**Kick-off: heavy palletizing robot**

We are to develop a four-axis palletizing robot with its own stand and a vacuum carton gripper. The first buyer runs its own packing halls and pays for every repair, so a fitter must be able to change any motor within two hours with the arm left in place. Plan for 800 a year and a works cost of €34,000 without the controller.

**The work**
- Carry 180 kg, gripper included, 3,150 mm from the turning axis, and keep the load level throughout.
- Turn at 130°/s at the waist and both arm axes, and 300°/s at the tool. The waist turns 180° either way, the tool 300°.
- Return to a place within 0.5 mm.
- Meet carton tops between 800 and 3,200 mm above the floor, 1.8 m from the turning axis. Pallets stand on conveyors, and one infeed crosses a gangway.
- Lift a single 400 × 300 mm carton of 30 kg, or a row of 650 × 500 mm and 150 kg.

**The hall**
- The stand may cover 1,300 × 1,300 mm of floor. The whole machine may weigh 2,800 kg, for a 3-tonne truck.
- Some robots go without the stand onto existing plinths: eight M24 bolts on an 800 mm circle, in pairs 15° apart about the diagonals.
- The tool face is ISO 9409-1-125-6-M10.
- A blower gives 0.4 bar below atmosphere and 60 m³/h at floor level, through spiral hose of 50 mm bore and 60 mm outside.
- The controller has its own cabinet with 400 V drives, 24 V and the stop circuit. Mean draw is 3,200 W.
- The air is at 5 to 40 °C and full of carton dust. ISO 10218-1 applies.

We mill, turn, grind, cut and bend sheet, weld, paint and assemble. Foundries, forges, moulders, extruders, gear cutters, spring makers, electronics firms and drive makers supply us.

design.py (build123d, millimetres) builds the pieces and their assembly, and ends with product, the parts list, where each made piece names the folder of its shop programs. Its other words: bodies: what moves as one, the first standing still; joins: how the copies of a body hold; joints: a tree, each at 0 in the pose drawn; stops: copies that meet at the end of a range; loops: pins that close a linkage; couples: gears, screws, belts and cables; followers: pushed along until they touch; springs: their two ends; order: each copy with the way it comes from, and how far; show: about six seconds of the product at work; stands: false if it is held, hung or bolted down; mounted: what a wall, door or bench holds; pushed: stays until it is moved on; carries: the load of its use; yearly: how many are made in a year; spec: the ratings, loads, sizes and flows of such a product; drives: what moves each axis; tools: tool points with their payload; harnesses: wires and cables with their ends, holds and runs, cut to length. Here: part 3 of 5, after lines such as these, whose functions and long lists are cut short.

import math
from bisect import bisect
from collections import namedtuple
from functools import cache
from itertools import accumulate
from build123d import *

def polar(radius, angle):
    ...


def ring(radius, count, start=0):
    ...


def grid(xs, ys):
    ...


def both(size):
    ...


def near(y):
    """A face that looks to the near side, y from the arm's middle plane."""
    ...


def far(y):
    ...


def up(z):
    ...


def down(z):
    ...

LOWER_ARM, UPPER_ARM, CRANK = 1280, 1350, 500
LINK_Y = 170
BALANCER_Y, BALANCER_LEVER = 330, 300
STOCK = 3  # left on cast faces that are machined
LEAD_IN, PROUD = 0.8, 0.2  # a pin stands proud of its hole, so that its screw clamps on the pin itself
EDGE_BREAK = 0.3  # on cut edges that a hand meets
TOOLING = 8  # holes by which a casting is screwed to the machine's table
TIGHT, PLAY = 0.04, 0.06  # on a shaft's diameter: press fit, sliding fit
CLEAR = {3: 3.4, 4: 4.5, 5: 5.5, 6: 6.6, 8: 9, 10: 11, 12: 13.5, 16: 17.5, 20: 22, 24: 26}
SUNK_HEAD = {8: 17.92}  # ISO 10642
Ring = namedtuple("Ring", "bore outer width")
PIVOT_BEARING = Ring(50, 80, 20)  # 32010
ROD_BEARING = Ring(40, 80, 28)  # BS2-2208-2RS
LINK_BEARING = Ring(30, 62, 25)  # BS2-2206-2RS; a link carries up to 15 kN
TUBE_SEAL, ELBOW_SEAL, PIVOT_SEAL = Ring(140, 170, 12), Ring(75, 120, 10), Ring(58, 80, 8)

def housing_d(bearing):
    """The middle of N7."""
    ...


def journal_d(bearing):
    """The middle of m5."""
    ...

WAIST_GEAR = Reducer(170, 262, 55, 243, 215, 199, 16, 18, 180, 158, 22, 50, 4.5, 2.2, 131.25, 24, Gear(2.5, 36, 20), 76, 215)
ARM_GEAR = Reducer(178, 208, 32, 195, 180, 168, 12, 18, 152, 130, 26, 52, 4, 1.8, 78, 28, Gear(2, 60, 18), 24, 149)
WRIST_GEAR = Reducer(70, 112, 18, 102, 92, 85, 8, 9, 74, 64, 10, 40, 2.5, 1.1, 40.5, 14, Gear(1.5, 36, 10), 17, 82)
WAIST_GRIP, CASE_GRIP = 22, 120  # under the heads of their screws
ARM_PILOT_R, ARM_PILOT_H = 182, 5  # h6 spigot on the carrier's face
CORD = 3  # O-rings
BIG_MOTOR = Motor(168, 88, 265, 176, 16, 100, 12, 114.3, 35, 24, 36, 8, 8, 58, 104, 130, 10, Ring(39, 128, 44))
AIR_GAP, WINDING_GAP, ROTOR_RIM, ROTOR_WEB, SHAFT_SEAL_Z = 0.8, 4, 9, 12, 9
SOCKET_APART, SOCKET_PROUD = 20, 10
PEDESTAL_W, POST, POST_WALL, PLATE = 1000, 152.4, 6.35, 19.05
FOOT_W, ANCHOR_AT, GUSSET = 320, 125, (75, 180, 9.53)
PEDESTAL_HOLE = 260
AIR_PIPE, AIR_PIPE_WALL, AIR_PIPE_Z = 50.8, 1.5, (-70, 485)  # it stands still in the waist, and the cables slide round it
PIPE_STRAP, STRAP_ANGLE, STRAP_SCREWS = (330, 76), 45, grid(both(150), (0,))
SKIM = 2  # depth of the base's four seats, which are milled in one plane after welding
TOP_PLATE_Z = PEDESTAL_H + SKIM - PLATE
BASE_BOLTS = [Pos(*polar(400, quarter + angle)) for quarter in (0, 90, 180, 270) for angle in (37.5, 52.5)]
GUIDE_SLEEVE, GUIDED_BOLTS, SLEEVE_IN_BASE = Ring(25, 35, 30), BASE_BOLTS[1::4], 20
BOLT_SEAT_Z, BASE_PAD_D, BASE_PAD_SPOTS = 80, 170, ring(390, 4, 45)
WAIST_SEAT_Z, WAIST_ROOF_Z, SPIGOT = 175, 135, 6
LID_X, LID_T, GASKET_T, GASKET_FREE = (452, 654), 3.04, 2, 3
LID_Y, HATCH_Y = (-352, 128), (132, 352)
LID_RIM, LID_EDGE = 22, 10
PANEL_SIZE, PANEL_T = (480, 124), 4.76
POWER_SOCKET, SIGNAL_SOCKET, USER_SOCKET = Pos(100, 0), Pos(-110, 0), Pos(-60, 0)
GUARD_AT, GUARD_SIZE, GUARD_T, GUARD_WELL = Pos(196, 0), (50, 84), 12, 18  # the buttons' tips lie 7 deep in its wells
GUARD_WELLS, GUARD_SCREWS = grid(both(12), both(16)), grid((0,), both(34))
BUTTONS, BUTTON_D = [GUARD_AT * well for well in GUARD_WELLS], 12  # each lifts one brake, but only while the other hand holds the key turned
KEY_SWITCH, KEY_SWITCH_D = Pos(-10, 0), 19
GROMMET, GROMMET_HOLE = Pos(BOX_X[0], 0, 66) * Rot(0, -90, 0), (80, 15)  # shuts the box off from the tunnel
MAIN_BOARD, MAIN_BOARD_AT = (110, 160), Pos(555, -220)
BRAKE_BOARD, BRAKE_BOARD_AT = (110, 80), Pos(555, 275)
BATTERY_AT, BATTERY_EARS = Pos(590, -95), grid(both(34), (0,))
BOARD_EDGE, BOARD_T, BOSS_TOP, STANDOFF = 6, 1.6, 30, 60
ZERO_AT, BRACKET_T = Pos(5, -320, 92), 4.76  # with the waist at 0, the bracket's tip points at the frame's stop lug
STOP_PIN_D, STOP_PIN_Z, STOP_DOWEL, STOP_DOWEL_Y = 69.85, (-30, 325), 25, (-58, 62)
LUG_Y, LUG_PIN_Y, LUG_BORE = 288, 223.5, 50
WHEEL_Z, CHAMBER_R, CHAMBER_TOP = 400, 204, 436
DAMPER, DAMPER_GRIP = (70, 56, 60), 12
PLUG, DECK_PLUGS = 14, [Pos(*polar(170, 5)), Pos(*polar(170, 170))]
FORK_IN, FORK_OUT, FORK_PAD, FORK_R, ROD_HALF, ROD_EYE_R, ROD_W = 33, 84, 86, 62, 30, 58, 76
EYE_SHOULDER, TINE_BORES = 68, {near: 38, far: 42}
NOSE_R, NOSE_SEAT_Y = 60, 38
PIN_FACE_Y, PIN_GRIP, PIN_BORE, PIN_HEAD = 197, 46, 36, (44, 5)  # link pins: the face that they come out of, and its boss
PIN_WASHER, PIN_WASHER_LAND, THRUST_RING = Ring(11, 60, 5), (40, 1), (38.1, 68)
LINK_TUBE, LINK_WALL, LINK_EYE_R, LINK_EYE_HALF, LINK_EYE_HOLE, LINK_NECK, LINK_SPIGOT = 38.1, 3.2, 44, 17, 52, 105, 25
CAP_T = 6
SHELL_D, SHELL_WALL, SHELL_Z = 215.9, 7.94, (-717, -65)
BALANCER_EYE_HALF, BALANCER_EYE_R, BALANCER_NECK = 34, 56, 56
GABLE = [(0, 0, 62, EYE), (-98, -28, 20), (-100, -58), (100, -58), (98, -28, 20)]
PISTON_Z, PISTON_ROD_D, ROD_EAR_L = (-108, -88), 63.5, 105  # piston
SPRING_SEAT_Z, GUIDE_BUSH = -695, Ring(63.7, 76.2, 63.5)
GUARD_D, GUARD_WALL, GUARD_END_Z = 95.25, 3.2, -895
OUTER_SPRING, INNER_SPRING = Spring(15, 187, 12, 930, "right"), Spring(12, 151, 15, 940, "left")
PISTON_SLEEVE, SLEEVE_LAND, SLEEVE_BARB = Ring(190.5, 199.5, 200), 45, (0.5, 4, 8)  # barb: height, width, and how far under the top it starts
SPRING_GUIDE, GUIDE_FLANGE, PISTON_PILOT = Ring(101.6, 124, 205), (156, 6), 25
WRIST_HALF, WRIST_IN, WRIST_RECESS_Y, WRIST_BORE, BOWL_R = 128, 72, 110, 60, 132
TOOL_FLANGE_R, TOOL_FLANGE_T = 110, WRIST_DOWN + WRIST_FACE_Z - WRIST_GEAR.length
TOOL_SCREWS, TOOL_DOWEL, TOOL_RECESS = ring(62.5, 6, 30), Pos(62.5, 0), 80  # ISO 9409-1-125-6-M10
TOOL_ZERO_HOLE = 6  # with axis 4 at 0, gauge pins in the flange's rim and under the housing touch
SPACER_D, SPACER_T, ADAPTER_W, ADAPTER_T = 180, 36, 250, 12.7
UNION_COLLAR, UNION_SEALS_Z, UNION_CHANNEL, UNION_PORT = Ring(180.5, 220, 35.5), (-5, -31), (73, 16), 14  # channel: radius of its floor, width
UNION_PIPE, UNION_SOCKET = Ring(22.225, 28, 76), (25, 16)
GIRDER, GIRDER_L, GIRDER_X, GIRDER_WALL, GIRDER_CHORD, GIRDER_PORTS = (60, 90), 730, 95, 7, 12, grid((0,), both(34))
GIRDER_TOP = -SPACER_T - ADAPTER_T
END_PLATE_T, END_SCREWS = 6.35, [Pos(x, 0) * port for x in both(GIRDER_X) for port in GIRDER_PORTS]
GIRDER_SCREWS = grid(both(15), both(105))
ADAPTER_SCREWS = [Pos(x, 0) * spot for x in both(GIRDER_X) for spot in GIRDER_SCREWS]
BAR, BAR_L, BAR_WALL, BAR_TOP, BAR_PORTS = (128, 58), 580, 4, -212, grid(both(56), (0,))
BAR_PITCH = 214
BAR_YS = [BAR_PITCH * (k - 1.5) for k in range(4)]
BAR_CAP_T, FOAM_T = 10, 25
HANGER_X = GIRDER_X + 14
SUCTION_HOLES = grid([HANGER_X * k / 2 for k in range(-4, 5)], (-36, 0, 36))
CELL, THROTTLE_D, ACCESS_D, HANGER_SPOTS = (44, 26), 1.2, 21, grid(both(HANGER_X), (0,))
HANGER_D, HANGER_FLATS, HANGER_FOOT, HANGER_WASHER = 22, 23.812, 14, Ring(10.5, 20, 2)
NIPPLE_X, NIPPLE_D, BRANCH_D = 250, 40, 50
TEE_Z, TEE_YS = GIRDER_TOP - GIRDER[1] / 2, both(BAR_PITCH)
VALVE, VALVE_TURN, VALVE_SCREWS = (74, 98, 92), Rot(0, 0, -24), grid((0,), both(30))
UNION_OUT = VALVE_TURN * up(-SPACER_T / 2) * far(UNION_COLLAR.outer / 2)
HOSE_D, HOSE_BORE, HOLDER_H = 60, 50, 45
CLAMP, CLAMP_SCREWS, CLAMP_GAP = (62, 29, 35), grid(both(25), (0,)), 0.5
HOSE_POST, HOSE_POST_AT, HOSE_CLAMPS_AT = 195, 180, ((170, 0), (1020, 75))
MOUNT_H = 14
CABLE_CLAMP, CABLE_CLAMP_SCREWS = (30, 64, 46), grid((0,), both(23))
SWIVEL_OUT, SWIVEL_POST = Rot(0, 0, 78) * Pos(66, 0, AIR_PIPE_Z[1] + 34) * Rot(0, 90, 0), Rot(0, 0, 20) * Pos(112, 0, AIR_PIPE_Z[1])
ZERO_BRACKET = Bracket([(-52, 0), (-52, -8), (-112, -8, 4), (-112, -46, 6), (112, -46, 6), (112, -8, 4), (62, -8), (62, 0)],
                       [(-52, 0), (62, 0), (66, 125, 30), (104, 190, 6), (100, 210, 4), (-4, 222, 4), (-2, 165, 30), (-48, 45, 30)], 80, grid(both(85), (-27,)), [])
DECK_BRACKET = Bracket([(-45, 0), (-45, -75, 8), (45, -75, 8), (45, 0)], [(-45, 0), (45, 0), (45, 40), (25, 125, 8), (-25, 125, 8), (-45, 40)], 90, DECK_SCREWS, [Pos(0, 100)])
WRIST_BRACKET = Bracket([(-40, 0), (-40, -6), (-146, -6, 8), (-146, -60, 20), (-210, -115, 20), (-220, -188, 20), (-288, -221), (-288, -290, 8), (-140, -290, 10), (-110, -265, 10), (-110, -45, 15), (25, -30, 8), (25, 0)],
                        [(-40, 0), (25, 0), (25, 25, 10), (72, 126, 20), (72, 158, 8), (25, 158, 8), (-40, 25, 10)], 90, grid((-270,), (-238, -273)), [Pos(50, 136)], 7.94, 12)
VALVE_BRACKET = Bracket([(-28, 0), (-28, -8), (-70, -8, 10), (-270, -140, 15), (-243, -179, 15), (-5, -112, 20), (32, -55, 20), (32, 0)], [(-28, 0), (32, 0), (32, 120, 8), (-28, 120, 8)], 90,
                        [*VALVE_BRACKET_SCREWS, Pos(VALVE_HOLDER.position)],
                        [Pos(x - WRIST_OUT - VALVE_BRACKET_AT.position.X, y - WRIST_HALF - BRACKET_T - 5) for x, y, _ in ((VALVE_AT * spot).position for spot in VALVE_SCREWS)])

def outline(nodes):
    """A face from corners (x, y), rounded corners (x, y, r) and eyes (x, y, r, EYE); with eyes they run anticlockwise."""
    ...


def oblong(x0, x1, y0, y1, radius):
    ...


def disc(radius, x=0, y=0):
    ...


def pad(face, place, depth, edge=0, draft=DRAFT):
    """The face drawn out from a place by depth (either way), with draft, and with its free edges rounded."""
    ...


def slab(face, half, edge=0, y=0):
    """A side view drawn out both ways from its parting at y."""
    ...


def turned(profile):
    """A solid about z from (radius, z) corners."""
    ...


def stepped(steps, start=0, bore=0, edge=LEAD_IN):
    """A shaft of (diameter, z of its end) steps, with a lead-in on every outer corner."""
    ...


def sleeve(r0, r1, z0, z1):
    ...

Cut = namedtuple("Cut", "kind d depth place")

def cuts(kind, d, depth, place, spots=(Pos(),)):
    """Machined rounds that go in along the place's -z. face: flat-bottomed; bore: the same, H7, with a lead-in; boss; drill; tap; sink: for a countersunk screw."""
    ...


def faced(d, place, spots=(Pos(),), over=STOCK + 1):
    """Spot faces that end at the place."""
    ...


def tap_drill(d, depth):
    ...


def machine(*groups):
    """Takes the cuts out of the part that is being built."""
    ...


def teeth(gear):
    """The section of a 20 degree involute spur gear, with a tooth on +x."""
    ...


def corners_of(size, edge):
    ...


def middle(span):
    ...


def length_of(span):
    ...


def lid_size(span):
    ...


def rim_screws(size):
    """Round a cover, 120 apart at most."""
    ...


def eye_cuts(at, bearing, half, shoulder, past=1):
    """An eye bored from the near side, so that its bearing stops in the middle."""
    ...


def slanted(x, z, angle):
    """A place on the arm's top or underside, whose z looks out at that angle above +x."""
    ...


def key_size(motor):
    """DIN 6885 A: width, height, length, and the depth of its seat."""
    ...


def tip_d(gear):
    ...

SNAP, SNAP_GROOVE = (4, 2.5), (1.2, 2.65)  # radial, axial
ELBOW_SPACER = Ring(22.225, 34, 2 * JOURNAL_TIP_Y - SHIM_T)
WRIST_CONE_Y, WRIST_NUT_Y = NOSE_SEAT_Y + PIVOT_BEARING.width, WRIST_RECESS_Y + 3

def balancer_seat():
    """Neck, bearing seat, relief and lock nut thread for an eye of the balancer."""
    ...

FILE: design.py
def make_elbow_spacer():
    with BuildPart() as spacer:
        add(stepped([(ELBOW_SPACER.outer, ELBOW_SPACER.width)], 0, ELBOW_SPACER.bore))
    return spacer.part


WRIST_SLEEVE_D = WRIST_BORE - 0.02  # the middle of g6


def make_wrist_spacer():
    """Carries the shaft in the far ear, and passes the nut's push to the cone."""
    with BuildPart() as spacer:
        add(stepped([(PIVOT_SEAL.bore, WRIST_IN), (WRIST_SLEEVE_D, WRIST_NUT_Y)], WRIST_CONE_Y, PIVOT_BEARING.bore))
    return spacer.part


NOSE_GROOVE_R = 38
NOSE_PORT = cuts("drill", 4, 5, far(NOSE_GROOVE_R))


def make_nose_spacer():
    """Pressed into the upper arm's plain bore as the shoulder of both wrist bearings."""
    with BuildPart() as spacer:
        add(stepped([(housing_d(PIVOT_BEARING) + 2 * TIGHT, NOSE_SEAT_Y)], -NOSE_SEAT_Y, 69.85))
        add(sleeve(NOSE_GROOVE_R, PIVOT_BEARING.outer, -3, 3), mode=Mode.SUBTRACT)  # leads the grease round to its port
        machine(NOSE_PORT)
    return spacer.part


def make_balancer_pin():
    with BuildPart() as pin:
        add(stepped([(LUG_BORE + TIGHT, LUG_Y), (68, LUG_Y + 5), *balancer_seat()], LUG_PIN_Y))
        machine(cuts("tap", 10, 24, down(LUG_PIN_Y)))
    return pin.part


def make_rod_pin():
    """Stepped, so that each seat passes freely through the bores before its own."""
    with BuildPart() as pin:
        add(stepped([(TINE_BORES[near] + TIGHT, 2 - FORK_IN), (journal_d(ROD_BEARING), FORK_IN + 1), (TINE_BORES[far] + TIGHT, FORK_PAD), (60, FORK_PAD + 4)], -FORK_PAD - PROUD))
        machine(cuts("tap", 10, 24, down(-FORK_PAD - PROUD)))
    return pin.part


def make_pin_cover():
    with BuildPart() as cover:
        add(stepped([(60, 4)], 0, CLEAR[10]))
    return cover.part


def make_rod_spacer():
    with BuildPart() as spacer:
        add(stepped([(50, FORK_IN - 10), (EYE_SHOULDER - 1, FORK_IN - 0.05)], ROD_BEARING.width / 2, ROD_BEARING.bore + 0.2))
    return spacer.part


LINK_SEAT = [PIN_FACE_Y - LINK_Y + y for y in both(LINK_BEARING.width / 2)]


def make_link_pin():
    """Pressed in from behind its boss, once the link lies in place; a puller screws into its head."""
    back = -PIN_GRIP - PIN_HEAD[1]
    with BuildPart() as pin:
        add(stepped([(PIN_HEAD[0], -PIN_GRIP), (PIN_BORE + TIGHT, LINK_SEAT[0]), (journal_d(LINK_BEARING), LINK_SEAT[1])], back))
        machine(cuts("tap", 12, 20, down(back)), cuts("tap", 10, 24, up(LINK_SEAT[1])))
    return pin.part


def make_thrust_ring():
    """Fills the gap between a link's eye and its boss but for 0.1, so that the link rolls 0.2 degrees at most on its self-aligning bearings."""
    face = PIN_FACE_Y - LINK_Y - LINK_EYE_HALF
    with BuildPart() as thrust:
        add(stepped([(THRUST_RING[1], face), (LINK_EYE_HOLE + 2 * TIGHT, face + 4)], 0.1, THRUST_RING[0]))
    return thrust.part


def make_pin_washer():
    """It clamps the inner ring, and covers the bearing."""
    with BuildPart() as washer:
        add(stepped([PIN_WASHER_LAND, (PIN_WASHER.outer, PIN_WASHER.width)], 0, PIN_WASHER.bore, 0.5))
    return washer.part


STOP_PIN_HOLE = cuts("drill", STOP_DOWEL + 0.4, STOP_PIN_D + 1, far(STOP_PIN_D / 2))


def make_stop_pin():
    """The frame's lug tips it over, so that the waist reaches 180 degrees from both sides. An overrun bends it, and it is then changed."""
    with BuildPart() as pin:
        with BuildSketch(Plane.XY.offset(STOP_PIN_Z[0])):
            Circle(STOP_PIN_D / 2)
        extrude(amount=length_of(STOP_PIN_Z))
        machine(STOP_PIN_HOLE)
    return pin.part


def make_stop_dowel():
    """The stop pin tilts on it; its thread takes a puller"""
    with BuildPart() as dowel:
        add(stepped([(STOP_DOWEL + TIGHT, length_of(STOP_DOWEL_Y))]))
        machine(cuts("tap", 8, 12, up(length_of(STOP_DOWEL_Y))))
    return dowel.part


def plate(face, thickness, *holes):
    """A flat piece on z = 0; holes are (diameter, spots)."""
    with BuildPart() as part:
        with BuildSketch():
            add(face)
            for d, spots in holes:
                with Locations(*spots):
                    Circle(d / 2, mode=Mode.SUBTRACT)
        extrude(amount=thickness)
    return part.part


def panel(size, radius):
    return oblong(*both(size[0] / 2), *both(size[1] / 2), radius)


# ================================================================ Levelling links
ALONG_X = Rot(0, 90, 0)

@cache
def link_eye_body():
    r = LINK_TUBE / 2
    with BuildPart() as eye:
        add([slab(disc(LINK_EYE_R), LINK_EYE_HALF, 4), pad(disc(38), far(LINK_EYE_HALF), STOCK)])
        add(ALONG_X * turned([(0, 34), (13, 34), (13.5, 55), (r, LINK_NECK - 14), (r, LINK_NECK + LINK_SPIGOT - 1), (0, LINK_NECK + LINK_SPIGOT)]))
    return eye.part


def link_eye_cuts():
    return eye_cuts(Pos(), LINK_BEARING, LINK_EYE_HALF, LINK_EYE_HOLE, STOCK + 1)


LINK_EYE_FACE = faced(78, far(LINK_EYE_HALF))
LINK_EYE_SPIGOT = Cut("boss", round(LINK_TUBE - 2 * LINK_WALL - 0.3, 1), LINK_SPIGOT, ALONG_X * up(LINK_NECK + LINK_SPIGOT))


def make_link_eye():
    with BuildPart() as eye:
        add(link_eye_body())
        machine(link_eye_cuts(), LINK_EYE_FACE, [LINK_EYE_SPIGOT])
    return eye.part


LINK_VENT = cuts("drill", 3, LINK_WALL + 1, up(LINK_NECK + 40) * far(LINK_TUBE / 2))  # for welding


def tube(d, wall, z0, z1, holes=()):
    with BuildPart() as part:
        with BuildSketch(Plane.XY.offset(z0)):
            Circle(d / 2)
            Circle(d / 2 - wall, mode=Mode.SUBTRACT)
        extrude(amount=z1 - z0)
        machine(holes)
    return part.part


def make_lower_link_tube():
    return tube(LINK_TUBE, LINK_WALL, LINK_NECK, LOWER_ARM - LINK_NECK, LINK_VENT)


def make_upper_link_tube():
    return tube(LINK_TUBE, LINK_WALL, LINK_NECK, UPPER_ARM - LINK_NECK, LINK_VENT)


# ================================================================ Balancer: its springs are squeezed when the lower arm leans either way
SHELL_BORE = 200.5  # honed
ROD_END_Z = BALANCER_LEVER - LOWER_ARM + ROD_EAR_L
BOTTOM_Z = SHELL_Z[0] - 6
BOTTOM_SCREWS = [up(SHELL_Z[0] + 14) * Rot(0, 0, 22.5 + 45 * k) * far(SHELL_D / 2) for k in range(8)]
BREATHER, SHELL_NIPPLE = Pos(-20, 62, SHELL_Z[1] + 11), up(PISTON_Z[1] - PISTON_SLEEVE.width / 2) * far(SHELL_D / 2)  # on the arm's side
BREATHER_HOLE, PISTON_PORTS = cuts("tap", PLUG, 17, BREATHER), cuts("drill", 12, 52, up(PISTON_Z[1]), ring(46, 4, 18))
SHELL_HOLES = cuts("sink", 8, SHELL_WALL + 2, Pos(), BOTTOM_SCREWS) + cuts("tap", 6, SHELL_WALL + 3, SHELL_NIPPLE)
BOTTOM_TAPS = cuts("tap", 8, 19, Pos(), [screw * up((SHELL_BORE - SHELL_D) / 2) for screw in BOTTOM_SCREWS])
HEAD_SPIGOT = Cut("boss", SHELL_BORE - 0.15, 13, down(SHELL_Z[1] - 13))


def make_balancer_shell():
    return tube(SHELL_D, (SHELL_D - SHELL_BORE) / 2, *SHELL_Z, SHELL_HOLES)


@cache
def balancer_head_body():
    r, z, spigot = SHELL_D / 2 + 2, SHELL_Z[1], SHELL_BORE / 2 + STOCK
    with BuildPart() as head:
        add(pad(outline(GABLE), near(-50), 100, draft=0) & pad(oblong(-130, 130, *both(BALANCER_EYE_HALF + 4), 5), up(z), 140))
        fillet([e for e in head.edges() if abs(e.center().Y) > 30 and e.center().Z > z + 8], 5)
        add(turned([(0, z - STOCK), (spigot - 27, z - STOCK), (spigot - 25, z - HEAD_SPIGOT.depth), (spigot - 0.5, z - HEAD_SPIGOT.depth), (spigot, z - STOCK), (r, z - STOCK), (r - 0.4, z + 11, 3), (0, z + 11)]))
    return head.part


def balancer_eye_cuts():
    return eye_cuts(Pos(), ROD_BEARING, BALANCER_EYE_HALF, EYE_SHOULDER)


def balancer_head_cuts():
    return faced(92, near(BALANCER_EYE_HALF)) + eye_cuts(Pos(), ROD_BEARING, BALANCER_EYE_HALF, EYE_SHOULDER, 5)


def make_balancer_head():
    with BuildPart() as head:
        add(balancer_head_body())
        machine(balancer_head_cuts(), [HEAD_SPIGOT], BREATHER_HOLE)
    return head.part


def balancer_bottom_blank():
    with BuildPart() as bottom:
        add(stepped([(SHELL_D, SHELL_Z[0]), (SHELL_BORE - 0.1, SPRING_SEAT_Z), (SPRING_GUIDE.bore - 0.6, BOTTOM_Z + GUIDE_BUSH.width + 4)], BOTTOM_Z, PISTON_ROD_D + 2.5))
        machine(cuts("bore", GUIDE_BUSH.outer - TIGHT, GUIDE_BUSH.width, down(BOTTOM_Z)))
    return bottom.part


def make_balancer_bottom():
    with BuildPart() as bottom:
        add(balancer_bottom_blank())
        machine(BOTTOM_TAPS)
    return bottom.part


def make_rod_guard():
    return tube(GUARD_D, GUARD_WALL, GUARD_END_Z, BOTTOM_Z)


BARB_Z = PISTON_Z[1] - SLEEVE_BARB[2] - SLEEVE_BARB[1], PISTON_Z[1] - SLEEVE_BARB[2]
SLEEVE_GROOVE = cuts("face", PISTON_SLEEVE.bore + 2 * SLEEVE_BARB[0] + 0.4, SLEEVE_BARB[1], up(BARB_Z[1]))
SLEEVE_PORTS = cuts("drill", 6, 8, up(SHELL_NIPPLE.position.Z), [Rot(0, 0, angle) * far(PISTON_SLEEVE.outer / 2) for angle in (60, 180, 300)])


def make_piston():
    end, seat = PISTON_Z[0] - PISTON_PILOT, PISTON_SLEEVE.bore - 0.2
    with BuildPart() as piston:
        add(stepped([(SPRING_GUIDE.outer, PISTON_Z[0]), (seat, BARB_Z[0] + 0.05), (PISTON_SLEEVE.bore + 2 * SLEEVE_BARB[0], BARB_Z[1] - 0.05), (seat, PISTON_Z[1])], end, CLEAR[24]))
        machine(cuts("bore", PISTON_ROD_D + 0.1, PISTON_PILOT, down(end)), PISTON_PORTS)
    return piston.part


def piston_sleeve_blank():
    bore, outer, long = PISTON_SLEEVE
    top = PISTON_Z[1]
    with BuildPart() as blank:
        add(stepped([(outer, top - long + SLEEVE_LAND), (outer - 2, top - SLEEVE_LAND), (outer, top)], top - long, bore))
        machine(cuts("bore", bore, 2, Pos(), [up(top), down(top - long)]))
    return blank.part


def make_piston_sleeve():
    """The piston's wear ring, which also keeps the outer spring off the bore. With the arm upright, grease goes from the nipple round between its lands and through its ports to the springs."""
    with BuildPart() as part:
        add(piston_sleeve_blank())
        machine(SLEEVE_GROOVE, SLEEVE_PORTS)
    return part.part


def make_spring_guide():
    """The inner spring slides on it and stands on its flange, which centres the outer spring."""
    with BuildPart() as guide:
        add(stepped([GUIDE_FLANGE, (SPRING_GUIDE.outer, SPRING_GUIDE.width)], 0, SPRING_GUIDE.bore, 2))
    return guide.part


OUTER_SPRING_L = PISTON_Z[0] - SPRING_SEAT_Z
INNER_SPRING_L = OUTER_SPRING_L - GUIDE_FLANGE[1]


def make_outer_spring():
    return tube(OUTER_SPRING.outer, OUTER_SPRING.wire, 0, OUTER_SPRING_L)


def make_inner_spring():
    return tube(INNER_SPRING.outer, INNER_SPRING.wire, 0, INNER_SPRING_L)


def piston_rod_cuts():
    return cuts("tap", 24, 45, up(PISTON_Z[0])) + cuts("tap", 24, 45, down(ROD_END_Z))


def make_piston_rod():
    with BuildPart() as rod:
        with BuildSketch(Plane.XY.offset(ROD_END_Z)):
            Circle(PISTON_ROD_D / 2)
        extrude(amount=PISTON_Z[0] - ROD_END_Z)
        machine(piston_rod_cuts())
    return rod.part


@cache
def rod_ear_body():
    with BuildPart() as ear:
        add(slab(disc(BALANCER_EYE_R), BALANCER_EYE_HALF, 6))
        add(turned([(0, 42), (30, 42), (31, 70), (36, 90), (36, ROD_EAR_L + 2), (0, ROD_EAR_L + 3.5)]))
    return ear.part


def rod_ear_cuts():
    return faced(76, up(ROD_EAR_L)) + cuts("tap", 24, 40, up(ROD_EAR_L))


def make_rod_ear():
    with BuildPart() as ear:
        add(rod_ear_body())
        machine(balancer_eye_cuts(), rod_ear_cuts())
    return ear.part


# ================================================================ Tool flange
FLANGE_SEATS = cuts("face", 15, 9, down(0), ring(WRIST_GEAR.case_pcr, WRIST_GEAR.screws))


def tool_flange_cuts():
    g = WRIST_GEAR
    return [*cuts("drill", CLEAR[g.screw], TOOL_FLANGE_T - 8, down(9), ring(g.case_pcr, g.screws)),
            *cuts("tap", 10, 14, down(0), TOOL_SCREWS), *cuts("bore", 10, 12, down(0), [TOOL_DOWEL]), *cuts("tap", PLUG, TOOL_FLANGE_T - 2, down(6), [Pos(-24, 0)]),
            *cuts("bore", TOOL_ZERO_HOLE, 14, slanted(-TOOL_FLANGE_R, TOOL_FLANGE_T / 2, 180))]


def tool_flange_blank():
    with BuildPart() as flange:
        add(stepped([(2 * TOOL_FLANGE_R, TOOL_FLANGE_T + SPIGOT)]))
        machine(cuts("bore", 2 * WRIST_GEAR.case_r, SPIGOT, up(TOOL_FLANGE_T + SPIGOT)), cuts("bore", TOOL_RECESS, 6, down(0)))
    return flange.part


def make_tool_flange():
    with BuildPart() as flange:
        add(tool_flange_blank())
        machine(FLANGE_SEATS, tool_flange_cuts())
    return flange.part


# ================================================================ Covers, brackets, boards
def cover_plate(size, thickness):
    return plate(panel(size, 6), thickness, (CLEAR[6], rim_screws(size)))


def gasket(size):
    return plate(panel(size, 6) - panel([s - 2 * LID_RIM for s in size], 12), GASKET_FREE, (CLEAR[6], rim_screws(size)))


def make_base_lid():
    return cover_plate(lid_size(LID_Y), LID_T)


def make_brake_hatch():
    return cover_plate(lid_size(HATCH_Y), LID_T)


def make_lid_gasket():
    return gasket(lid_size(LID_Y))


def make_hatch_gasket():
    return gasket(lid_size(HATCH_Y))


def make_panel_gasket():
    return gasket(PANEL_SIZE)


HAN_CUTOUT, HAN_SCREWS = (112, 35), grid(both(65), both(16))  # size 24 B bulkhead housing
HAN_MODULE = 14.7


def connector_blank():
    return plate(panel(PANEL_SIZE, 6) - POWER_SOCKET * panel(HAN_CUTOUT, 2), PANEL_T, (CLEAR[6], rim_screws(PANEL_SIZE)), (20.3, [SIGNAL_SOCKET]), (16.3, [USER_SOCKET]), (BUTTON_D + 0.3, BUTTONS),
                 (KEY_SWITCH_D + 0.3, [KEY_SWITCH]))


def connector_cuts():
    return cuts("tap", 4, PANEL_T + 2, POWER_SOCKET * up(PANEL_T), HAN_SCREWS) + cuts("tap", 4, PANEL_T + 2, GUARD_AT * up(PANEL_T), GUARD_SCREWS)


def make_connector_plate():
    with BuildPart() as part:
        add(connector_blank())
        machine(connector_cuts())
    return part.part


GUARD_HOLES = cuts("drill", CLEAR[4], GUARD_T + 1, up(GUARD_T), GUARD_SCREWS)


def button_guard_blank():
    return plate(panel(GUARD_SIZE, 6), GUARD_T, (GUARD_WELL, GUARD_WELLS))


def make_button_guard():
    with BuildPart() as guard:
        add(button_guard_blank())
        machine(GUARD_HOLES)
    return guard.part


def leg_place(size):
    """The outer face of a bracket's leg."""
    centre = size.t + size.bend_r
    return up(centre) * Rot(size.angle, 0, 0) * up(-centre)


def bracket(size):
    with BuildPart() as part:
        add(plate(outline(size.foot), size.t, (CLEAR[8], size.foot_holes)))
        x0, x1 = size.leg[0][0], size.leg[1][0]
        revolve(Plane.XZ * outline([(x0, 0), (x1, 0), (x1, size.t), (x0, size.t)]), Axis((0, 0, size.t + size.bend_r), (1, 0, 0)), size.angle)
        add(leg_place(size) * plate(outline(size.leg), size.t, *[(CLEAR[8], [spot]) for spot in size.leg_holes]))
    return part.part


def make_zero_bracket():
    return bracket(ZERO_BRACKET)


def make_deck_bracket():
    return bracket(DECK_BRACKET)


def make_wrist_bracket():
    """It is too long for the tumbler, so its blank's edges are brushed."""
    with BuildPart() as part:
        add(bracket(WRIST_BRACKET))
        cut = part.faces().filter_by(lambda face: any(math.isclose(edge.length, WRIST_BRACKET.t, abs_tol=0.001) for edge in face.edges()))
        chamfer(set(cut.edges()) & set((part.faces() - cut).edges()), EDGE_BREAK)
    return part.part


def make_valve_bracket():
    return bracket(VALVE_BRACKET)


def clamp_half(height):
    """Half of a clamp round a link's tube, which runs along y."""
    with BuildPart() as half:
        with BuildSketch(Plane.XZ):
            with Locations((0, CLAMP_GAP)):
                Rectangle(CLAMP[0], height - CLAMP_GAP, align=(Align.CENTER, Align.MIN))
            Circle(LINK_TUBE / 2, mode=Mode.SUBTRACT)
        extrude(amount=CLAMP[2] / 2, both=True)
    return half.part


def clamp_saddle_cuts():
    return cuts("tap", 6, 16, down(CLAMP_GAP), CLAMP_SCREWS) + cuts("tap", 8, 14, up(CLAMP[1]))


def clamp_cap_cuts():
    return cuts("drill", CLEAR[6], CLAMP[1], up(CLAMP[1]), CLAMP_SCREWS)


def make_clamp_saddle():
    with BuildPart() as saddle:
        add(clamp_half(CLAMP[1]))
        machine(clamp_saddle_cuts())
    return saddle.part


def make_clamp_cap():
    with BuildPart() as cap:
        add(clamp_half(CLAMP[1]))
        machine(clamp_cap_cuts())
    return cap.part


def make_hose_post():
    with BuildPart() as post:
        add(stepped([(20.6, HOSE_POST)]))
        machine(cuts("tap", 8, 14, up(HOSE_POST)), cuts("tap", 8, 14, down(0)))
    return post.part


def make_measurement_board():
    return plate(panel(MAIN_BOARD, 2), BOARD_T, (3.2, corners_of(MAIN_BOARD, BOARD_EDGE)))


def make_brake_board():
    return plate(panel(BRAKE_BOARD, 2), BOARD_T, (3.2, corners_of(BRAKE_BOARD, BOARD_EDGE)))


# ================================================================ Pedestal
POST_CORNER = 10
RAIL_L = PEDESTAL_W - 2 * POST
RAIL_VENT = cuts("drill", 5, POST_WALL + 1, ALONG_X * up(POST / 2))  # for welding
ANCHORS = grid(both(ANCHOR_AT), both(ANCHOR_AT))


def square_tube(z0, z1, holes=()):
    with BuildPart() as part:
        with BuildSketch(Plane.XY.offset(z0)):
            RectangleRounded(POST, POST, POST_CORNER)
            RectangleRounded(POST - 2 * POST_WALL, POST - 2 * POST_WALL, POST_CORNER - POST_WALL, mode=Mode.SUBTRACT)
        extrude(amount=z1 - z0)
        machine(holes)
    return part.part


def make_pedestal_leg():
    return square_tube(PLATE, TOP_PLATE_Z)


def make_pedestal_rail():
    return square_tube(*both(RAIL_L / 2), RAIL_VENT)


def pedestal_top_blank():
    return plate(panel((PEDESTAL_W, PEDESTAL_W), POST_CORNER), PLATE, (CLEAR[24], BASE_BOLTS), (PEDESTAL_HOLE, [Pos()]))


TOP_CLAMPS = cuts("drill", TOOLING, PLATE + 1, up(PLATE), ring(250, 4))
STRAP_AT = Rot(0, 0, STRAP_ANGLE) * down(0)
STRAP_TAPS = cuts("tap", 8, PLATE + 4, STRAP_AT, STRAP_SCREWS)
TOP_SEATS = cuts("face", BASE_PAD_D + 10, SKIM, up(PLATE), BASE_PAD_SPOTS)
TOP_BORES = cuts("bore", GUIDE_SLEEVE.outer, GUIDE_SLEEVE.width - SLEEVE_IN_BASE + 0.5, up(PLATE - SKIM), GUIDED_BOLTS)


def make_pedestal_top():
    with BuildPart() as top:
        add(pedestal_top_blank())
        machine(TOP_CLAMPS, STRAP_TAPS, TOP_SEATS, TOP_BORES)
    return top.part


def pedestal_foot_blank():
    return plate(panel((FOOT_W, FOOT_W), 15), PLATE, (CLEAR[20], [*ANCHORS, Pos()]))


FOOT_CLAMPS = cuts("drill", TOOLING, PLATE + 1, up(PLATE), ring(70, 2, 45))  # inside the leg


def make_pedestal_foot():
    with BuildPart() as foot:
        add(pedestal_foot_blank())
        machine(FOOT_CLAMPS)
    return foot.part


def make_pedestal_gusset():
    wide, high, thick = GUSSET
    return plate(outline([(10, 0), (wide, 0), (wide, 15), (15, high), (0, high), (0, 10)]), thick)


# ================================================================ Gripper
SPACER_WELL = Cut("face", 50, 28, down(-SPACER_T))


def gripper_spacer_cuts():
    ports = [Rot(0, 0, angle) * Pos(UNION_CHANNEL[0], 0, -SPACER_T / 2) * ALONG_X for angle in range(60, 360, 60)]  # between the screws
    return cuts("drill", CLEAR[10], SPACER_T + 1, up(0), TOOL_SCREWS) + cuts("bore", 10, 14, up(0), [TOOL_DOWEL]) + cuts("drill", UNION_PORT, 52, Pos(), ports)


def gripper_spacer_blank():
    low, high = (z - SPACER_T / 2 for z in both(UNION_CHANNEL[1] / 2))
    with BuildPart() as spacer:
        add(stepped([(SPACER_D, low), (2 * UNION_CHANNEL[0], high), (SPACER_D, 0), (TOOL_RECESS - PLAY, 5)], -SPACER_T))
        machine([SPACER_WELL])
    return spacer.part


def make_gripper_spacer():
    with BuildPart() as spacer:
        add(gripper_spacer_blank())
        machine(gripper_spacer_cuts())
    return spacer.part


UNION_ORING_R = (SPACER_D - 1 + CORD) / 2
UNION_GROOVES = cuts("face", SPACER_D + 1.75 * CORD, 4, up(2), [up(z) for z in UNION_SEALS_Z])
UNION_HOLE = cuts("bore", UNION_SOCKET[0], 24, UNION_OUT)


def union_collar_blank():
    low, top = (z - SPACER_T / 2 for z in both(UNION_COLLAR.width / 2))
    with BuildPart() as collar:
        add(stepped([(UNION_COLLAR.outer, top)], low, UNION_COLLAR.bore))
        machine(cuts("bore", UNION_COLLAR.bore, 2, Pos(), [up(top), down(low)]))
    return collar.part


def make_union_collar():
    """It floats on its two greased O-rings between tool flange and adapter plate."""
    with BuildPart() as collar:
        add(union_collar_blank())
        machine(UNION_GROOVES, UNION_HOLE)
    return collar.part


def make_union_pipe():
    """Leads from the collar to the valve, and keeps the collar from turning"""
    (bore, outer, long), (d, deep) = UNION_PIPE, UNION_SOCKET
    with BuildPart() as pipe:
        add(stepped([(d + 2 * TIGHT, 0), (outer, long), (d, long + deep)], -deep, bore, 0.5))
    return pipe.part


ADAPTER_SINKS = cuts("sink", 8, ADAPTER_T + 1, up(ADAPTER_T), ADAPTER_SCREWS)


def adapter_blank():
    return plate(panel((ADAPTER_W, ADAPTER_W), 12), ADAPTER_T, (CLEAR[10], TOOL_SCREWS), (NIPPLE_D, [Pos()]))


def make_adapter_plate():
    with BuildPart() as adapter:
        add(adapter_blank())
        machine(ADAPTER_SINKS)
    return adapter.part


def girder_section():
    w, h = GIRDER
    with BuildSketch() as section:
        RectangleRounded(w, h, 2)
        RectangleRounded(w - 2 * GIRDER_WALL, h - 2 * GIRDER_CHORD, 3, mode=Mode.SUBTRACT)
        with Locations(*GIRDER_PORTS):
            Circle(7)
            Circle(tap_drill(6, 0)[0] / 2, mode=Mode.SUBTRACT)
        with Locations(*grid(both(w / 2), (-30, -10, 10, 30))):
            Rectangle(5, 6, mode=Mode.SUBTRACT)
    return section.sketch.face()


def girder_cuts():
    top, bottom = up(GIRDER[1] / 2), down(-GIRDER[1] / 2)
    return [*cuts("tap", 8, 16, top, GIRDER_SCREWS), *cuts("tap", 12, 17, bottom, grid((HANGER_X - GIRDER_X,), BAR_YS)),
            *(cut for side in (near, far) for cut in cuts("tap", 6, 18, side(GIRDER_L / 2), GIRDER_PORTS))]


def manifold_cuts():
    """The rear girder leads the vacuum from the elbow under the adapter plate to the two tees."""
    wall = Pos(GIRDER[0] / 2, 0) * ALONG_X
    return [*girder_cuts(), *cuts("face", NIPPLE_D, GIRDER_WALL + 1, Rot(0, 0, 180) * wall), *cuts("face", NIPPLE_D, GIRDER_WALL + 1, wall, grid((0,), TEE_YS))]


def extrusion(section, place, length, holes):
    with BuildPart() as part:
        extrude(place * section, length / 2, both=True)
        machine(holes)
    return part.part


def make_gripper_girder():
    return extrusion(girder_section(), near(0), GIRDER_L, girder_cuts())


def make_gripper_manifold():
    return extrusion(girder_section(), near(0), GIRDER_L, manifold_cuts())


def make_girder_end_plate():
    return plate(panel((2 * GIRDER_X + GIRDER[0], GIRDER[1]), 2), END_PLATE_T, (CLEAR[6], END_SCREWS))


def bar_section():
    w, h = BAR
    with BuildSketch() as section:
        RectangleRounded(w, h, 3)
        RectangleRounded(w - 2 * BAR_WALL, h - 2 * BAR_WALL, 2, mode=Mode.SUBTRACT)
        with Locations(*BAR_PORTS):
            RectangleRounded(14, 11, 3)
            Circle(tap_drill(5, 0)[0] / 2, mode=Mode.SUBTRACT)
    return section.sketch.face()


ACROSS_BAR = ALONG_X * Rot(0, 0, 90)


def suction_bar_cuts():
    top, bottom = up(BAR[1] / 2), down(-BAR[1] / 2)
    return [*cuts("drill", THROTTLE_D, BAR_WALL + 1, bottom, SUCTION_HOLES), *cuts("drill", ACCESS_D, BAR_WALL + 1, bottom, HANGER_SPOTS),
            *cuts("drill", CLEAR[10], BAR_WALL + 1, top, HANGER_SPOTS), *cuts("face", NIPPLE_D, BAR_WALL + 1, top, [Pos(NIPPLE_X, 0)]),
            *(cut for turn in (0, 180) for cut in cuts("tap", 5, 14, Rot(0, 0, turn) * ACROSS_BAR * up(BAR_L / 2), BAR_PORTS))]


def make_suction_bar():
    return extrusion(bar_section(), ACROSS_BAR, BAR_L, suction_bar_cuts())


def make_bar_end_cap():
    return plate(panel(BAR, 3), BAR_CAP_T, (CLEAR[5], BAR_PORTS))


def make_foam_pad():
    return plate(panel((BAR_L + 2 * BAR_CAP_T, BAR[0]), 4) - [spot * panel(CELL, 6) for spot in SUCTION_HOLES], FOAM_T)


HANGER_L = GIRDER_TOP - GIRDER[1] - BAR_TOP


def hanger_blank():
    flat, corner, r = HANGER_FLATS / 2, 0.6 * HANGER_FLATS, HANGER_D / 2
    return turned([(0, 0), (flat, 0), (corner, 1.5), (corner, HANGER_FOOT - 1.5), (flat, HANGER_FOOT), (r, HANGER_FOOT), (r, HANGER_L - 0.5), (r - 0.5, HANGER_L), (0, HANGER_L)])


def make_bar_hanger():
    """Drawn up to 20 kN by its hexagon, its seat stays shut to 70 N m; the fastest swing with the heaviest load gives 49."""
    with BuildPart() as hanger:
        add(hexagon(HANGER_FLATS, 0, HANGER_L))
        add(hanger_blank(), mode=Mode.INTERSECT)
        machine(cuts("tap", 12, 24, up(HANGER_L)), cuts("tap", 10, 22, down(0)))
    return hanger.part


def make_hose_nipple():
    with BuildPart() as nipple:
        add(stepped([(NIPPLE_D - 0.2, 0), (56, 4), (NIPPLE_D, 32)], -BAR_WALL, NIPPLE_D - 6))
    return nipple.part


# ================================================================ Bought parts
HEAD = {3: 5.5, 4: 7, 5: 8.5, 6: 10, 8: 13, 10: 16, 12: 18, 16: 24, 20: 30}
KEY = {3: 2.5, 4: 3, 5: 4, 6: 5, 8: 6, 10: 8, 12: 10, 16: 14, 20: 17}


def hexagon(flats, z0, z1):
    with BuildPart() as part:
        with BuildSketch(Plane.XY.offset(z0)):
            RegularPolygon(flats / 2, 6, major_radius=False)
        extrude(amount=z1 - z0)
    return part.part


@cache
def cap_screw(d, length):
    with BuildPart() as screw:
        add(turned([(0, -length), (d / 2, -length), (d / 2, 0), (HEAD[d] / 2, 0), (HEAD[d] / 2, 0.9 * d), (0.44 * HEAD[d], d), (0, d)]))
        add(hexagon(KEY[d], 0.45 * d, d), mode=Mode.SUBTRACT)
    return screw.part


def sunk_screw(d, length):
    with BuildPart() as screw:
        add(turned([(0, -length), (d / 2, -length), (d / 2, (d - SUNK_HEAD[d]) / 2), (SUNK_HEAD[d] / 2, 0), (0, 0)]))
        add(hexagon(KEY[d] - 1, -0.45 * d, 0), mode=Mode.SUBTRACT)
    return screw.part


def hex_bolt(d, length, flats, high):
    return sleeve(0, d / 2, -length, 0) + hexagon(flats, 0, high)


def hex_nut(d, flats, high):
    return hexagon(flats, 0, high) - sleeve(0, d / 2, 0, high)


def plain_ring(size):
    return sleeve(size.bore / 2, size.outer / 2, 0, size.width)


def lock_nut(size):
    with BuildPart() as nut:
        r = size.outer / 2
        add(turned([(size.bore / 2, 0), (r - 4, 0), (r, 2), (r, size.width), (size.bore / 2, size.width)]))
        with PolarLocations(r, 4):
            Box(5, 6, 3 * size.width, mode=Mode.SUBTRACT)
    return nut.part


def snap_ring(inside):
    with BuildPart() as part:
        revolve(Plane.XZ * outline([(inside, 0), (inside + SNAP[0], 0), (inside + SNAP[0], SNAP[1]), (inside, SNAP[1])]), Axis.Z, 350)
    return part.part


def o_ring(radius):
    return Solid.make_torus(radius, CORD / 2)


def o_groove(radius, place):
    return place * sleeve(radius - CORD / 2, radius + 0.8 * CORD, -0.8 * CORD, 0)


IN_GROOVE = up(-0.4 * CORD)


def race(size, tapered):
    """Where the rolling elements, drawn as one with the inner ring, meet the outer ring."""
    r, t, w = size.bore / 2, (size.outer - size.bore) / 2, size.width
    if tapered:
        return [(r + 0.55 * t, 0), (r + 0.85 * t, w)]
    return [(r + 0.62 * t, 0), (r + 0.62 * t, 0.2 * w), (r + 0.8 * t, 0.25 * w), (r + 0.8 * t, 0.75 * w), (r + 0.62 * t, 0.8 * w), (r + 0.62 * t, w)]


def outer_ring(size, tapered=False):
    return turned([*race(size, tapered), (size.outer / 2, size.width), (size.outer / 2, 0)])


def inner_ring(size, tapered=False):
    r, land = size.bore / 2, size.bore / 2 + 0.16 * (size.outer - size.bore)
    path = [(x - 0.03, z) for x, z in race(size, tapered)]
    with BuildPart() as part:
        add(turned([*path, (r, size.width), (r, 0)]))
        add([sleeve(land, size.outer, z - 1, z + 1) for z in (0, size.width)], mode=Mode.SUBTRACT)
    return part.part


def lip_seal(size):
    r0, r1, w = size.bore / 2, size.outer / 2, size.width
    return turned([(r0, 0), (r1, 0), (r1, w), (r1 - 2, w), (r1 - 2, 2), (r0 + 2, 2), (r0 + 2, 0.8 * w), (r0, 0.8 * w)])


def sealing_cap(d=PIVOT_BEARING.outer, width=CAP_T):
    r = d / 2 + 0.4  # its rubber rim is squeezed
    return turned([(0, 0), (r, 0, 1), (r, -width), (r - 2, -width), (r - 2, -2), (0, -2)])


def oil_plug():
    """It seals by its taper, which isn't drawn"""
    return stepped([(PLUG, 0)], -10, edge=0.4) - hexagon(7, -5, 0)


def grease_nipple():
    return hexagon(7, 0, 3) + turned([(0, -5.5), (3, -5.5), (3, 3), (2.2, 5.5), (3.25, 7.5), (2, 10), (0, 10)])


def breather_filter():
    return hexagon(17, 0, 5) + turned([(0, -9), (PLUG / 2, -9), (PLUG / 2, 5), (5, 16, 2), (0, 16)])


def damper(size, screws=(Pos(),)):
    with BuildPart() as block:
        add(pad(panel(size, 8), Pos(), size[2], 4, draft=0))
        machine(cuts("face", 15, size[2] - DAMPER_GRIP, up(size[2]), screws), cuts("face", CLEAR[8], DAMPER_GRIP, up(DAMPER_GRIP), screws))
    return block.part


def parallel_key(motor):
    width, height, length, _ = key_size(motor)
    with BuildPart() as key:
        with BuildSketch():
            SlotOverall(length, width)
        extrude(amount=height)
    return key.part


# ---------------------------------------------------------------- Servo motor: flange face on z = 0, sockets toward +x
def motor_levels(m):
    """Where the winding's room starts and ends, and where the cover sits."""
    front = 22
    return front, front + m.stack + 2 * (m.overhang + WINDING_GAP), m.length - m.cover


def stack_ends(m):
    return [middle(motor_levels(m)[:2]) + z for z in both(m.stack / 2)]


def brake_top(m):
    return motor_levels(m)[1] + motor_bearing(m).width + m.brake.width


def motor_section(m):
    a, b = m.flats / 2, m.corner * math.sqrt(2) - m.flats / 2
    return outline([(x, y, 16) for x, y in ((a, -b), (a, b), (b, a), (-b, a), (-a, b), (-a, -b), (-b, -a), (b, -a))])


def motor_bearing(m):
    return Ring(m.shaft + 0.04, m.shaft + 22, 10)


def motor_seal(m):
    """Its lip faces the gear oil, and keeps it from winding and brake."""
    return Ring(m.shaft, m.shaft + 15, 7)


def motor_oring_r(m):
    return round(m.spigot / 2) + 5.5


def motor_housing(m):
    front, back, top = motor_levels(m)
    with BuildPart() as housing:
        with BuildSketch():
            Rectangle(m.flange, m.flange)
            Circle(m.pcr + 1.1 * m.screw, mode=Mode.INTERSECT)
            with Locations(*ring(m.pcr, 4, 45)):
                Circle(CLEAR[m.screw] / 2, mode=Mode.SUBTRACT)
        extrude(amount=m.flange_t)
        extrude(motor_section(m), top)
        add([spot * sleeve(0, 1.2 * m.screw, m.flange_t, top) for spot in ring(m.corner + 0.7 * m.screw, 4, 45)], mode=Mode.SUBTRACT)  # flutes over the screws
        add(stepped([(m.spigot - PLAY, 1)], -4))
        shaft, seat, room = m.shaft / 2 + 0.5, motor_bearing(m).outer / 2, m.corner - 11
        add(turned([(0, -4), (shaft, -4), (shaft, front - 10), (seat, front - 10), (seat, front), (room, front), (room, back), (seat, back), (seat, back + 10),
                    (room, back + 10), (room, top), (0, top)]), mode=Mode.SUBTRACT)
        add([o_groove(motor_oring_r(m), down(0)), sleeve(0, motor_seal(m).outer / 2, -4, SHAFT_SEAL_Z)], mode=Mode.SUBTRACT)
    return housing.part


def motor_stator(m):
    low, high = stack_ends(m)
    bore, r = m.rotor / 2 + AIR_GAP, m.corner - 11
    return turned([(bore, low), (bore + 3, low), (bore + 3, low - m.overhang, 4), (r - 4, low - m.overhang, 4), (r - 4, low), (r, low),
                   (r, high), (r - 4, high), (r - 4, high + m.overhang, 4), (bore + 3, high + m.overhang, 4), (bore + 3, high), (bore, high)])


def motor_rotor(m):
    """Hollow shaft, magnets, brake disc and resolver rotor."""
    (front, back, _), (low, high), top = motor_levels(m), stack_ends(m), brake_top(m)
    width, height, _, seat = key_size(m)
    with BuildPart() as rotor:
        hub = m.shaft + 7
        add(stepped([(m.shaft, front + 0.03), (hub, low), (m.rotor, high), (hub, back - 0.03), (m.shaft, back + 14), (m.flats / 2, back + 17),
                     (16, top + 4), (30, top + 20)], edge=0.4))
        if m is BIG_MOTOR:  # its magnets sit on a drum with one web, for low inertia
            deep = (m.stack - ROTOR_WEB) / 2
            add([sleeve(hub / 2, m.rotor / 2 - ROTOR_RIM, z, z + deep) for z in (low, high - deep)], mode=Mode.SUBTRACT)
        machine(cuts("face", m.shank, m.shank_l + 2, down(0)), cuts("tap", m.centre_screw, 22, down(m.shank_l + 2)))
        Box(m.shank / 2 + height - seat + 0.3, width, m.shank_l, align=(Align.MIN, Align.CENTER, Align.MIN), mode=Mode.SUBTRACT)
    return rotor.part


def motor_brake(m):
    back = motor_levels(m)[1]
    return down(brake_top(m)) * plain_ring(m.brake) - sleeve(0, m.flats / 4 + 2, back + 13.8, back + 17.2)


def motor_resolver(m):
    top = brake_top(m)
    return stepped([(60, top + 4), (52, top + 22)], top, 31)


def socket_place(m, way):
    return Pos(m.flats / 2 + SOCKET_PROUD, way * SOCKET_APART, m.length - m.cover + 22) * ALONG_X

def motor_cover(m):
    top = motor_levels(m)[2]
    with BuildPart() as cover:
        add(pad(motor_section(m), up(top), m.cover, 8))
        chamfer(cover.faces().sort_by(Axis.Z)[0].edges(), 1.5)
        add([socket_place(m, way) * sleeve(0, 13, -SOCKET_PROUD - 3, 0) for way in (1, -1)])
        add(sleeve(0, m.corner - 11, top, m.length - 5), mode=Mode.SUBTRACT)
        screws = [spot * up(m.length - 6) for spot in ring(m.corner - 6, 4, 45)]
        add([screw * sleeve(0, 4.5, 0, 6) for screw in screws], mode=Mode.SUBTRACT)
        add([screw * cap_screw(4, 8) for screw in screws])
    return cover.part


# ---------------------------------------------------------------- Two-stage cycloidal reducer: the carrier's face on z = 0, the case below it
def reducer_levels(g):
    """Tops of the seal, the first main bearing, the discs' room and the second main bearing."""
    seal = -g.flange_t - 2
    first = seal - round(0.4 * g.race_w) - 1
    return seal, first, first - g.race_w, 6 + g.race_w - g.length


def pin_circle(g):
    return g.race_r - g.pin_r - 1


def case_oring_r(g):
    return round((g.race_r + g.case_pcr - CLEAR[g.screw] / 2) / 2 - 0.5) + 0.5


def disc_t(g):
    _, _, top, bottom = reducer_levels(g)
    return (top - bottom - 1.4) / 2


def reducer_carrier(g):
    _, _, top, bottom = reducer_levels(g)
    cranks = ring(g.crank_r, 3)
    with BuildPart() as carrier:
        add([stepped([(2 * g.hub_r, -g.flange_t), (2 * g.flange_r - PLAY, 0)], top), stepped([(2 * g.hub_r + 8, 6 - g.length), (2 * g.hub_r, bottom)], 3 - g.length)])
        add([spot * sleeve(0, g.cam_r - g.throw - 1, bottom, top) for spot in ring(g.crank_r, 3, 60)])
        machine(cuts("face", 2 * g.bore_r, g.length, up(0)), cuts("face", 2 * crank_journal(g) + PLAY, g.length, up(0), cranks),
                cuts("face", tip_d(g.spur) + 4, g.spur.width + 5, up(0), cranks), cuts("face", 2 * g.crank_r - tip_d(g.spur) + 24, g.spur.width + 5, up(0)),
                cuts("face", CLEAR[g.screw], g.flange_t, up(0), ring(g.flange_pcr, g.screws)))
        add(o_groove(g.oring_r, up(0)), mode=Mode.SUBTRACT)
        if g is ARM_GEAR:  # the case's screws pass through the flange
            machine(cuts("face", HEAD[g.screw] + 2, g.flange_t, up(0), ring(g.case_pcr, g.screws)))
            add(sleeve(ARM_PILOT_R - 0.02, g.flange_r + 1, -ARM_PILOT_H, 0), mode=Mode.SUBTRACT)
        if g is WAIST_GEAR:
            add(stepped([(2 * CHAMBER_R + 6 - PLAY, SPIGOT - 1)], -1, 2 * CHAMBER_R - 8))
            machine(cuts("face", 40, g.flange_t - WAIST_GRIP, down(-g.flange_t), ring(g.flange_pcr + 6, g.screws)))
    return carrier.part


def reducer_case(g):
    seal, _, top, bottom = reducer_levels(g)
    with BuildPart() as case:
        add(stepped([(2 * g.case_r - PLAY, seal)], -g.length, 2 * g.race_r))
        with BuildSketch(Plane.XY.offset(bottom + 0.03)):
            Circle(g.race_r + 1)
            Circle(pin_circle(g), mode=Mode.SUBTRACT)
            with PolarLocations(pin_circle(g), g.pins):
                Circle(g.pin_r)
        extrude(amount=top - bottom - 0.06)
        kind = ("face", CLEAR[g.screw], g.length) if g is ARM_GEAR else ("tap", g.screw, 2.25 * g.screw)
        machine(cuts(*kind, down(-g.length), ring(g.case_pcr, g.screws)))
        if g is ARM_GEAR:
            machine(cuts("face", HEAD[g.screw] + 1, g.length - CASE_GRIP, up(0), ring(g.case_pcr, g.screws)))
        add(o_groove(case_oring_r(g), down(-g.length)), mode=Mode.SUBTRACT)
    return case.part


def crank_journal(g):
    return round(0.65 * g.cam_r)


def reducer_crank(g):
    """An eccentric shaft with its spur gear."""
    _, _, top, bottom = reducer_levels(g)
    with BuildPart() as crank:
        extrude(up(-2) * Rot(0, 0, 180 / g.spur.teeth) * teeth(g.spur), g.spur.width, dir=(0, 0, -1))
        add(sleeve(0, crank_journal(g), 5 - g.length, -3))
        add([Pos(way * g.throw, 0, z) * sleeve(0, g.cam_r, 0, disc_t(g)) for way, z in disc_levels(g)])
    return crank.part


def disc_levels(g):
    _, _, top, bottom = reducer_levels(g)
    return (1, top - 0.1 - disc_t(g)), (-1, bottom + 0.1)


def disc_places(g):
    return [Pos(way * g.throw, 0, z) * Rot(0, 0, 90 - 90 * way) for way, z in disc_levels(g)]


def reducer_disc(g):
    """One lobe fewer than the case has pins."""
    def point(t):
        first, second = complex(*polar(pin_circle(g), t)), complex(*polar(g.throw, g.pins * t))
        normal = first - g.pins * second
        at = first - second - (g.pin_r + 0.12) * normal / abs(normal)
        return at.real, at.imag

    lobes = g.pins - 1
    rim = Wire([Edge.make_spline([point((k + j / 16) * 360 / lobes) for j in range(17)]) for k in range(lobes)])
    return plate(Face(rim), disc_t(g), (2 * g.cam_r + PLAY, ring(g.crank_r, 6)), (2 * (g.bore_r + g.throw + 2), [Pos()]))


def main_bearing(g):
    return Ring(2 * g.hub_r, 2 * g.race_r - PLAY, g.race_w)


def main_seal(g):
    return Ring(2 * g.hub_r, 2 * g.race_r, round(0.4 * g.race_w))


# ---------------------------------------------------------------- Electric and air fittings
def tie_mount():
    with BuildPart() as mount:
        Box(16, 24, MOUNT_H, align=(Align.CENTER, Align.CENTER, Align.MIN))
        with Locations((0, 0, MOUNT_H - 5)):
            Box(10, 30, 4, mode=Mode.SUBTRACT)
        add(sleeve(0, 3, -9, 0))
    return mount.part


def cable_clamp(bore):
    """Its two halves and their rubber insert are drawn as one"""
    with BuildPart() as clamp:
        add(plate(panel(CABLE_CLAMP, 6), CABLE_CLAMP[2], (CLEAR[6], CABLE_CLAMP_SCREWS)))
        add(up(CABLE_CLAMP[2] / 2) * ALONG_X * sleeve(0, bore / 2, -20, 20), mode=Mode.SUBTRACT)
    return clamp.part


def swivel_socket():
    """It is bonded onto the air pipe's end; the elbow turns on its rim."""
    r, end = AIR_PIPE / 2 + 0.1, AIR_PIPE_Z[1]
    return turned([(r, end - 22), (28, end - 22), (28, end), (30, end), (30, end + 5), (r - 3, end + 5), (r - 3, end), (r, end)])


def swivel_elbow():
    end, (_, _, high) = AIR_PIPE_Z[1], SWIVEL_OUT.position
    with BuildPart() as elbow:
        add([turned([(0, end - 8), (33, end - 8, 3), (33, high + 30, 12), (0, high + 30)]), SWIVEL_OUT * sleeve(0, HOSE_BORE / 2, -66, 0),
             SWIVEL_POST * plate(oblong(-100, 13, -13, 13, 6), BRACKET_T, (CLEAR[8], [Pos()]))])
        add([turned([(0, end - 8), (28.05, end - 8), (28.05, end - 0.05), (30.05, end - 0.05), (30.05, end + 5.05), (24, end + 5.05), (24, high + 24, 8), (0, high + 24)]),
             SWIVEL_OUT * sleeve(0, HOSE_BORE / 2 - 3, -66, 0)], mode=Mode.SUBTRACT)
    return elbow.part


def hose_holder():
    with BuildPart() as holder:
        add(stepped([(30, HOLDER_H - 20)]))
        add(up(HOLDER_H) * ALONG_X * stepped([(HOSE_D + 14, 22)], -22, edge=2))
        with Locations((0, 0, HOLDER_H + HOSE_D / 2 + 8)):
            Box(40, 16, 14)
        add(up(HOLDER_H) * ALONG_X * sleeve(0, HOSE_D / 2, -30, 30), mode=Mode.SUBTRACT)
        machine(cuts("face", 8, 12.5, down(0)))
    return holder.part


def power_socket():
    with BuildPart() as socket:
        add(plate(panel((140, 43), 4), 4, (CLEAR[4], HAN_SCREWS)))
        add([plate(panel((120, 43), 4), 28), up(-22) * plate(panel((104, 34), 2), 22)])
    return socket.part


def power_plug():
    with BuildPart() as plug:
        add(pad(panel((120, 43), 6), Pos(), 62, 4, draft=-2))
        add(hexagon(46, 62, 80))  # M40 gland that grips the screen all round, for cables of 20 to 32
    return plug.part


def round_socket(d):
    return stepped([(d, 0), (d + 8, 3), (d + 3, 20)], -16, edge=0.4)


def key_switch():
    with BuildPart() as switch:
        add(stepped([(KEY_SWITCH_D, 0), (23, 4)], -30, edge=0.4))
        with Locations(up(4)):
            Box(2, 9, 8, mode=Mode.SUBTRACT)
    return switch.part


def slit_grommet():
    r, spots = GROMMET_HOLE[0] / 2 + 0.4, grid((0,), both(14))
    return plate(disc(r) - [spot * outline([(0, 0), (r, 0), (r, 0.3), (0, 0.3)]) for spot in spots], GROMMET_HOLE[1], (25, spots))


def battery_pack():
    with BuildPart() as pack:
        add(plate(panel((78, 36), 4), 3, (CLEAR[3], BATTERY_EARS)))
        add(pad(panel((56, 36), 6), Pos(), 30, 4, draft=0))
    return pack.part


def board_spacer():
    return hexagon(5.5, 0, STANDOFF) + sleeve(0, 1.5, -6, 0) - sleeve(0, 1.5, STANDOFF - 9, STANDOFF)


TEE_HALF, BRANCH_BEND = 22, 62


def hose_tee():
    stem = NIPPLE_X - GIRDER_X - GIRDER[0] / 2
    with BuildPart() as tee:
        add(near(0) * stepped([(NIPPLE_D, -TEE_HALF), (BRANCH_D, TEE_HALF), (NIPPLE_D, TEE_HALF + 20)], -TEE_HALF - 20))
        add(ALONG_X * stepped([(NIPPLE_D - 0.2, -stem), (NIPPLE_D + 8, 5 - stem), (NIPPLE_D, 0)], -stem - GIRDER_WALL))
        add([near(0) * sleeve(0, NIPPLE_D / 2 - 3, -60, 60), ALONG_X * sleeve(0, NIPPLE_D / 2 - 4, -200, 0)], mode=Mode.SUBTRACT)
    return tee.part


def branch_hose():
    rise = TEE_Z - BAR_TOP
    with BuildPart() as hose:
        with BuildLine(Plane.YZ):
            FilletPolyline((0, 4), (0, rise), (BAR_PITCH / 2 - TEE_HALF, rise), radius=BRANCH_BEND)
        with BuildSketch(Plane.XY.offset(4)):
            Circle(BRANCH_D / 2)
            Circle(NIPPLE_D / 2, mode=Mode.SUBTRACT)
        sweep()
    return hose.part


def manifold_elbow():
    with BuildPart() as elbow:
        with BuildLine(Plane.XZ):
            FilletPolyline((0, -SPACER_T), (0, TEE_Z), (GIRDER_X - GIRDER[0] / 2 + GIRDER_WALL, TEE_Z), radius=32)
        with BuildSketch(Plane.XY.offset(-SPACER_T)):
            Circle(NIPPLE_D / 2 - 0.1)
            Circle(NIPPLE_D / 2 - 3, mode=Mode.SUBTRACT)
        sweep()
    return elbow.part


VALVE_KNEE = Pos(-VALVE[0] / 2 - 20, 0, VALVE[2] / 2) * Rot(35, 0, 0) * Rot(0, -90, 0)  # its inlet is a 45 degree elbow, turned toward the hose
VALVE_INLET = VALVE_KNEE * Rot(0, 45, 0) * up(45)
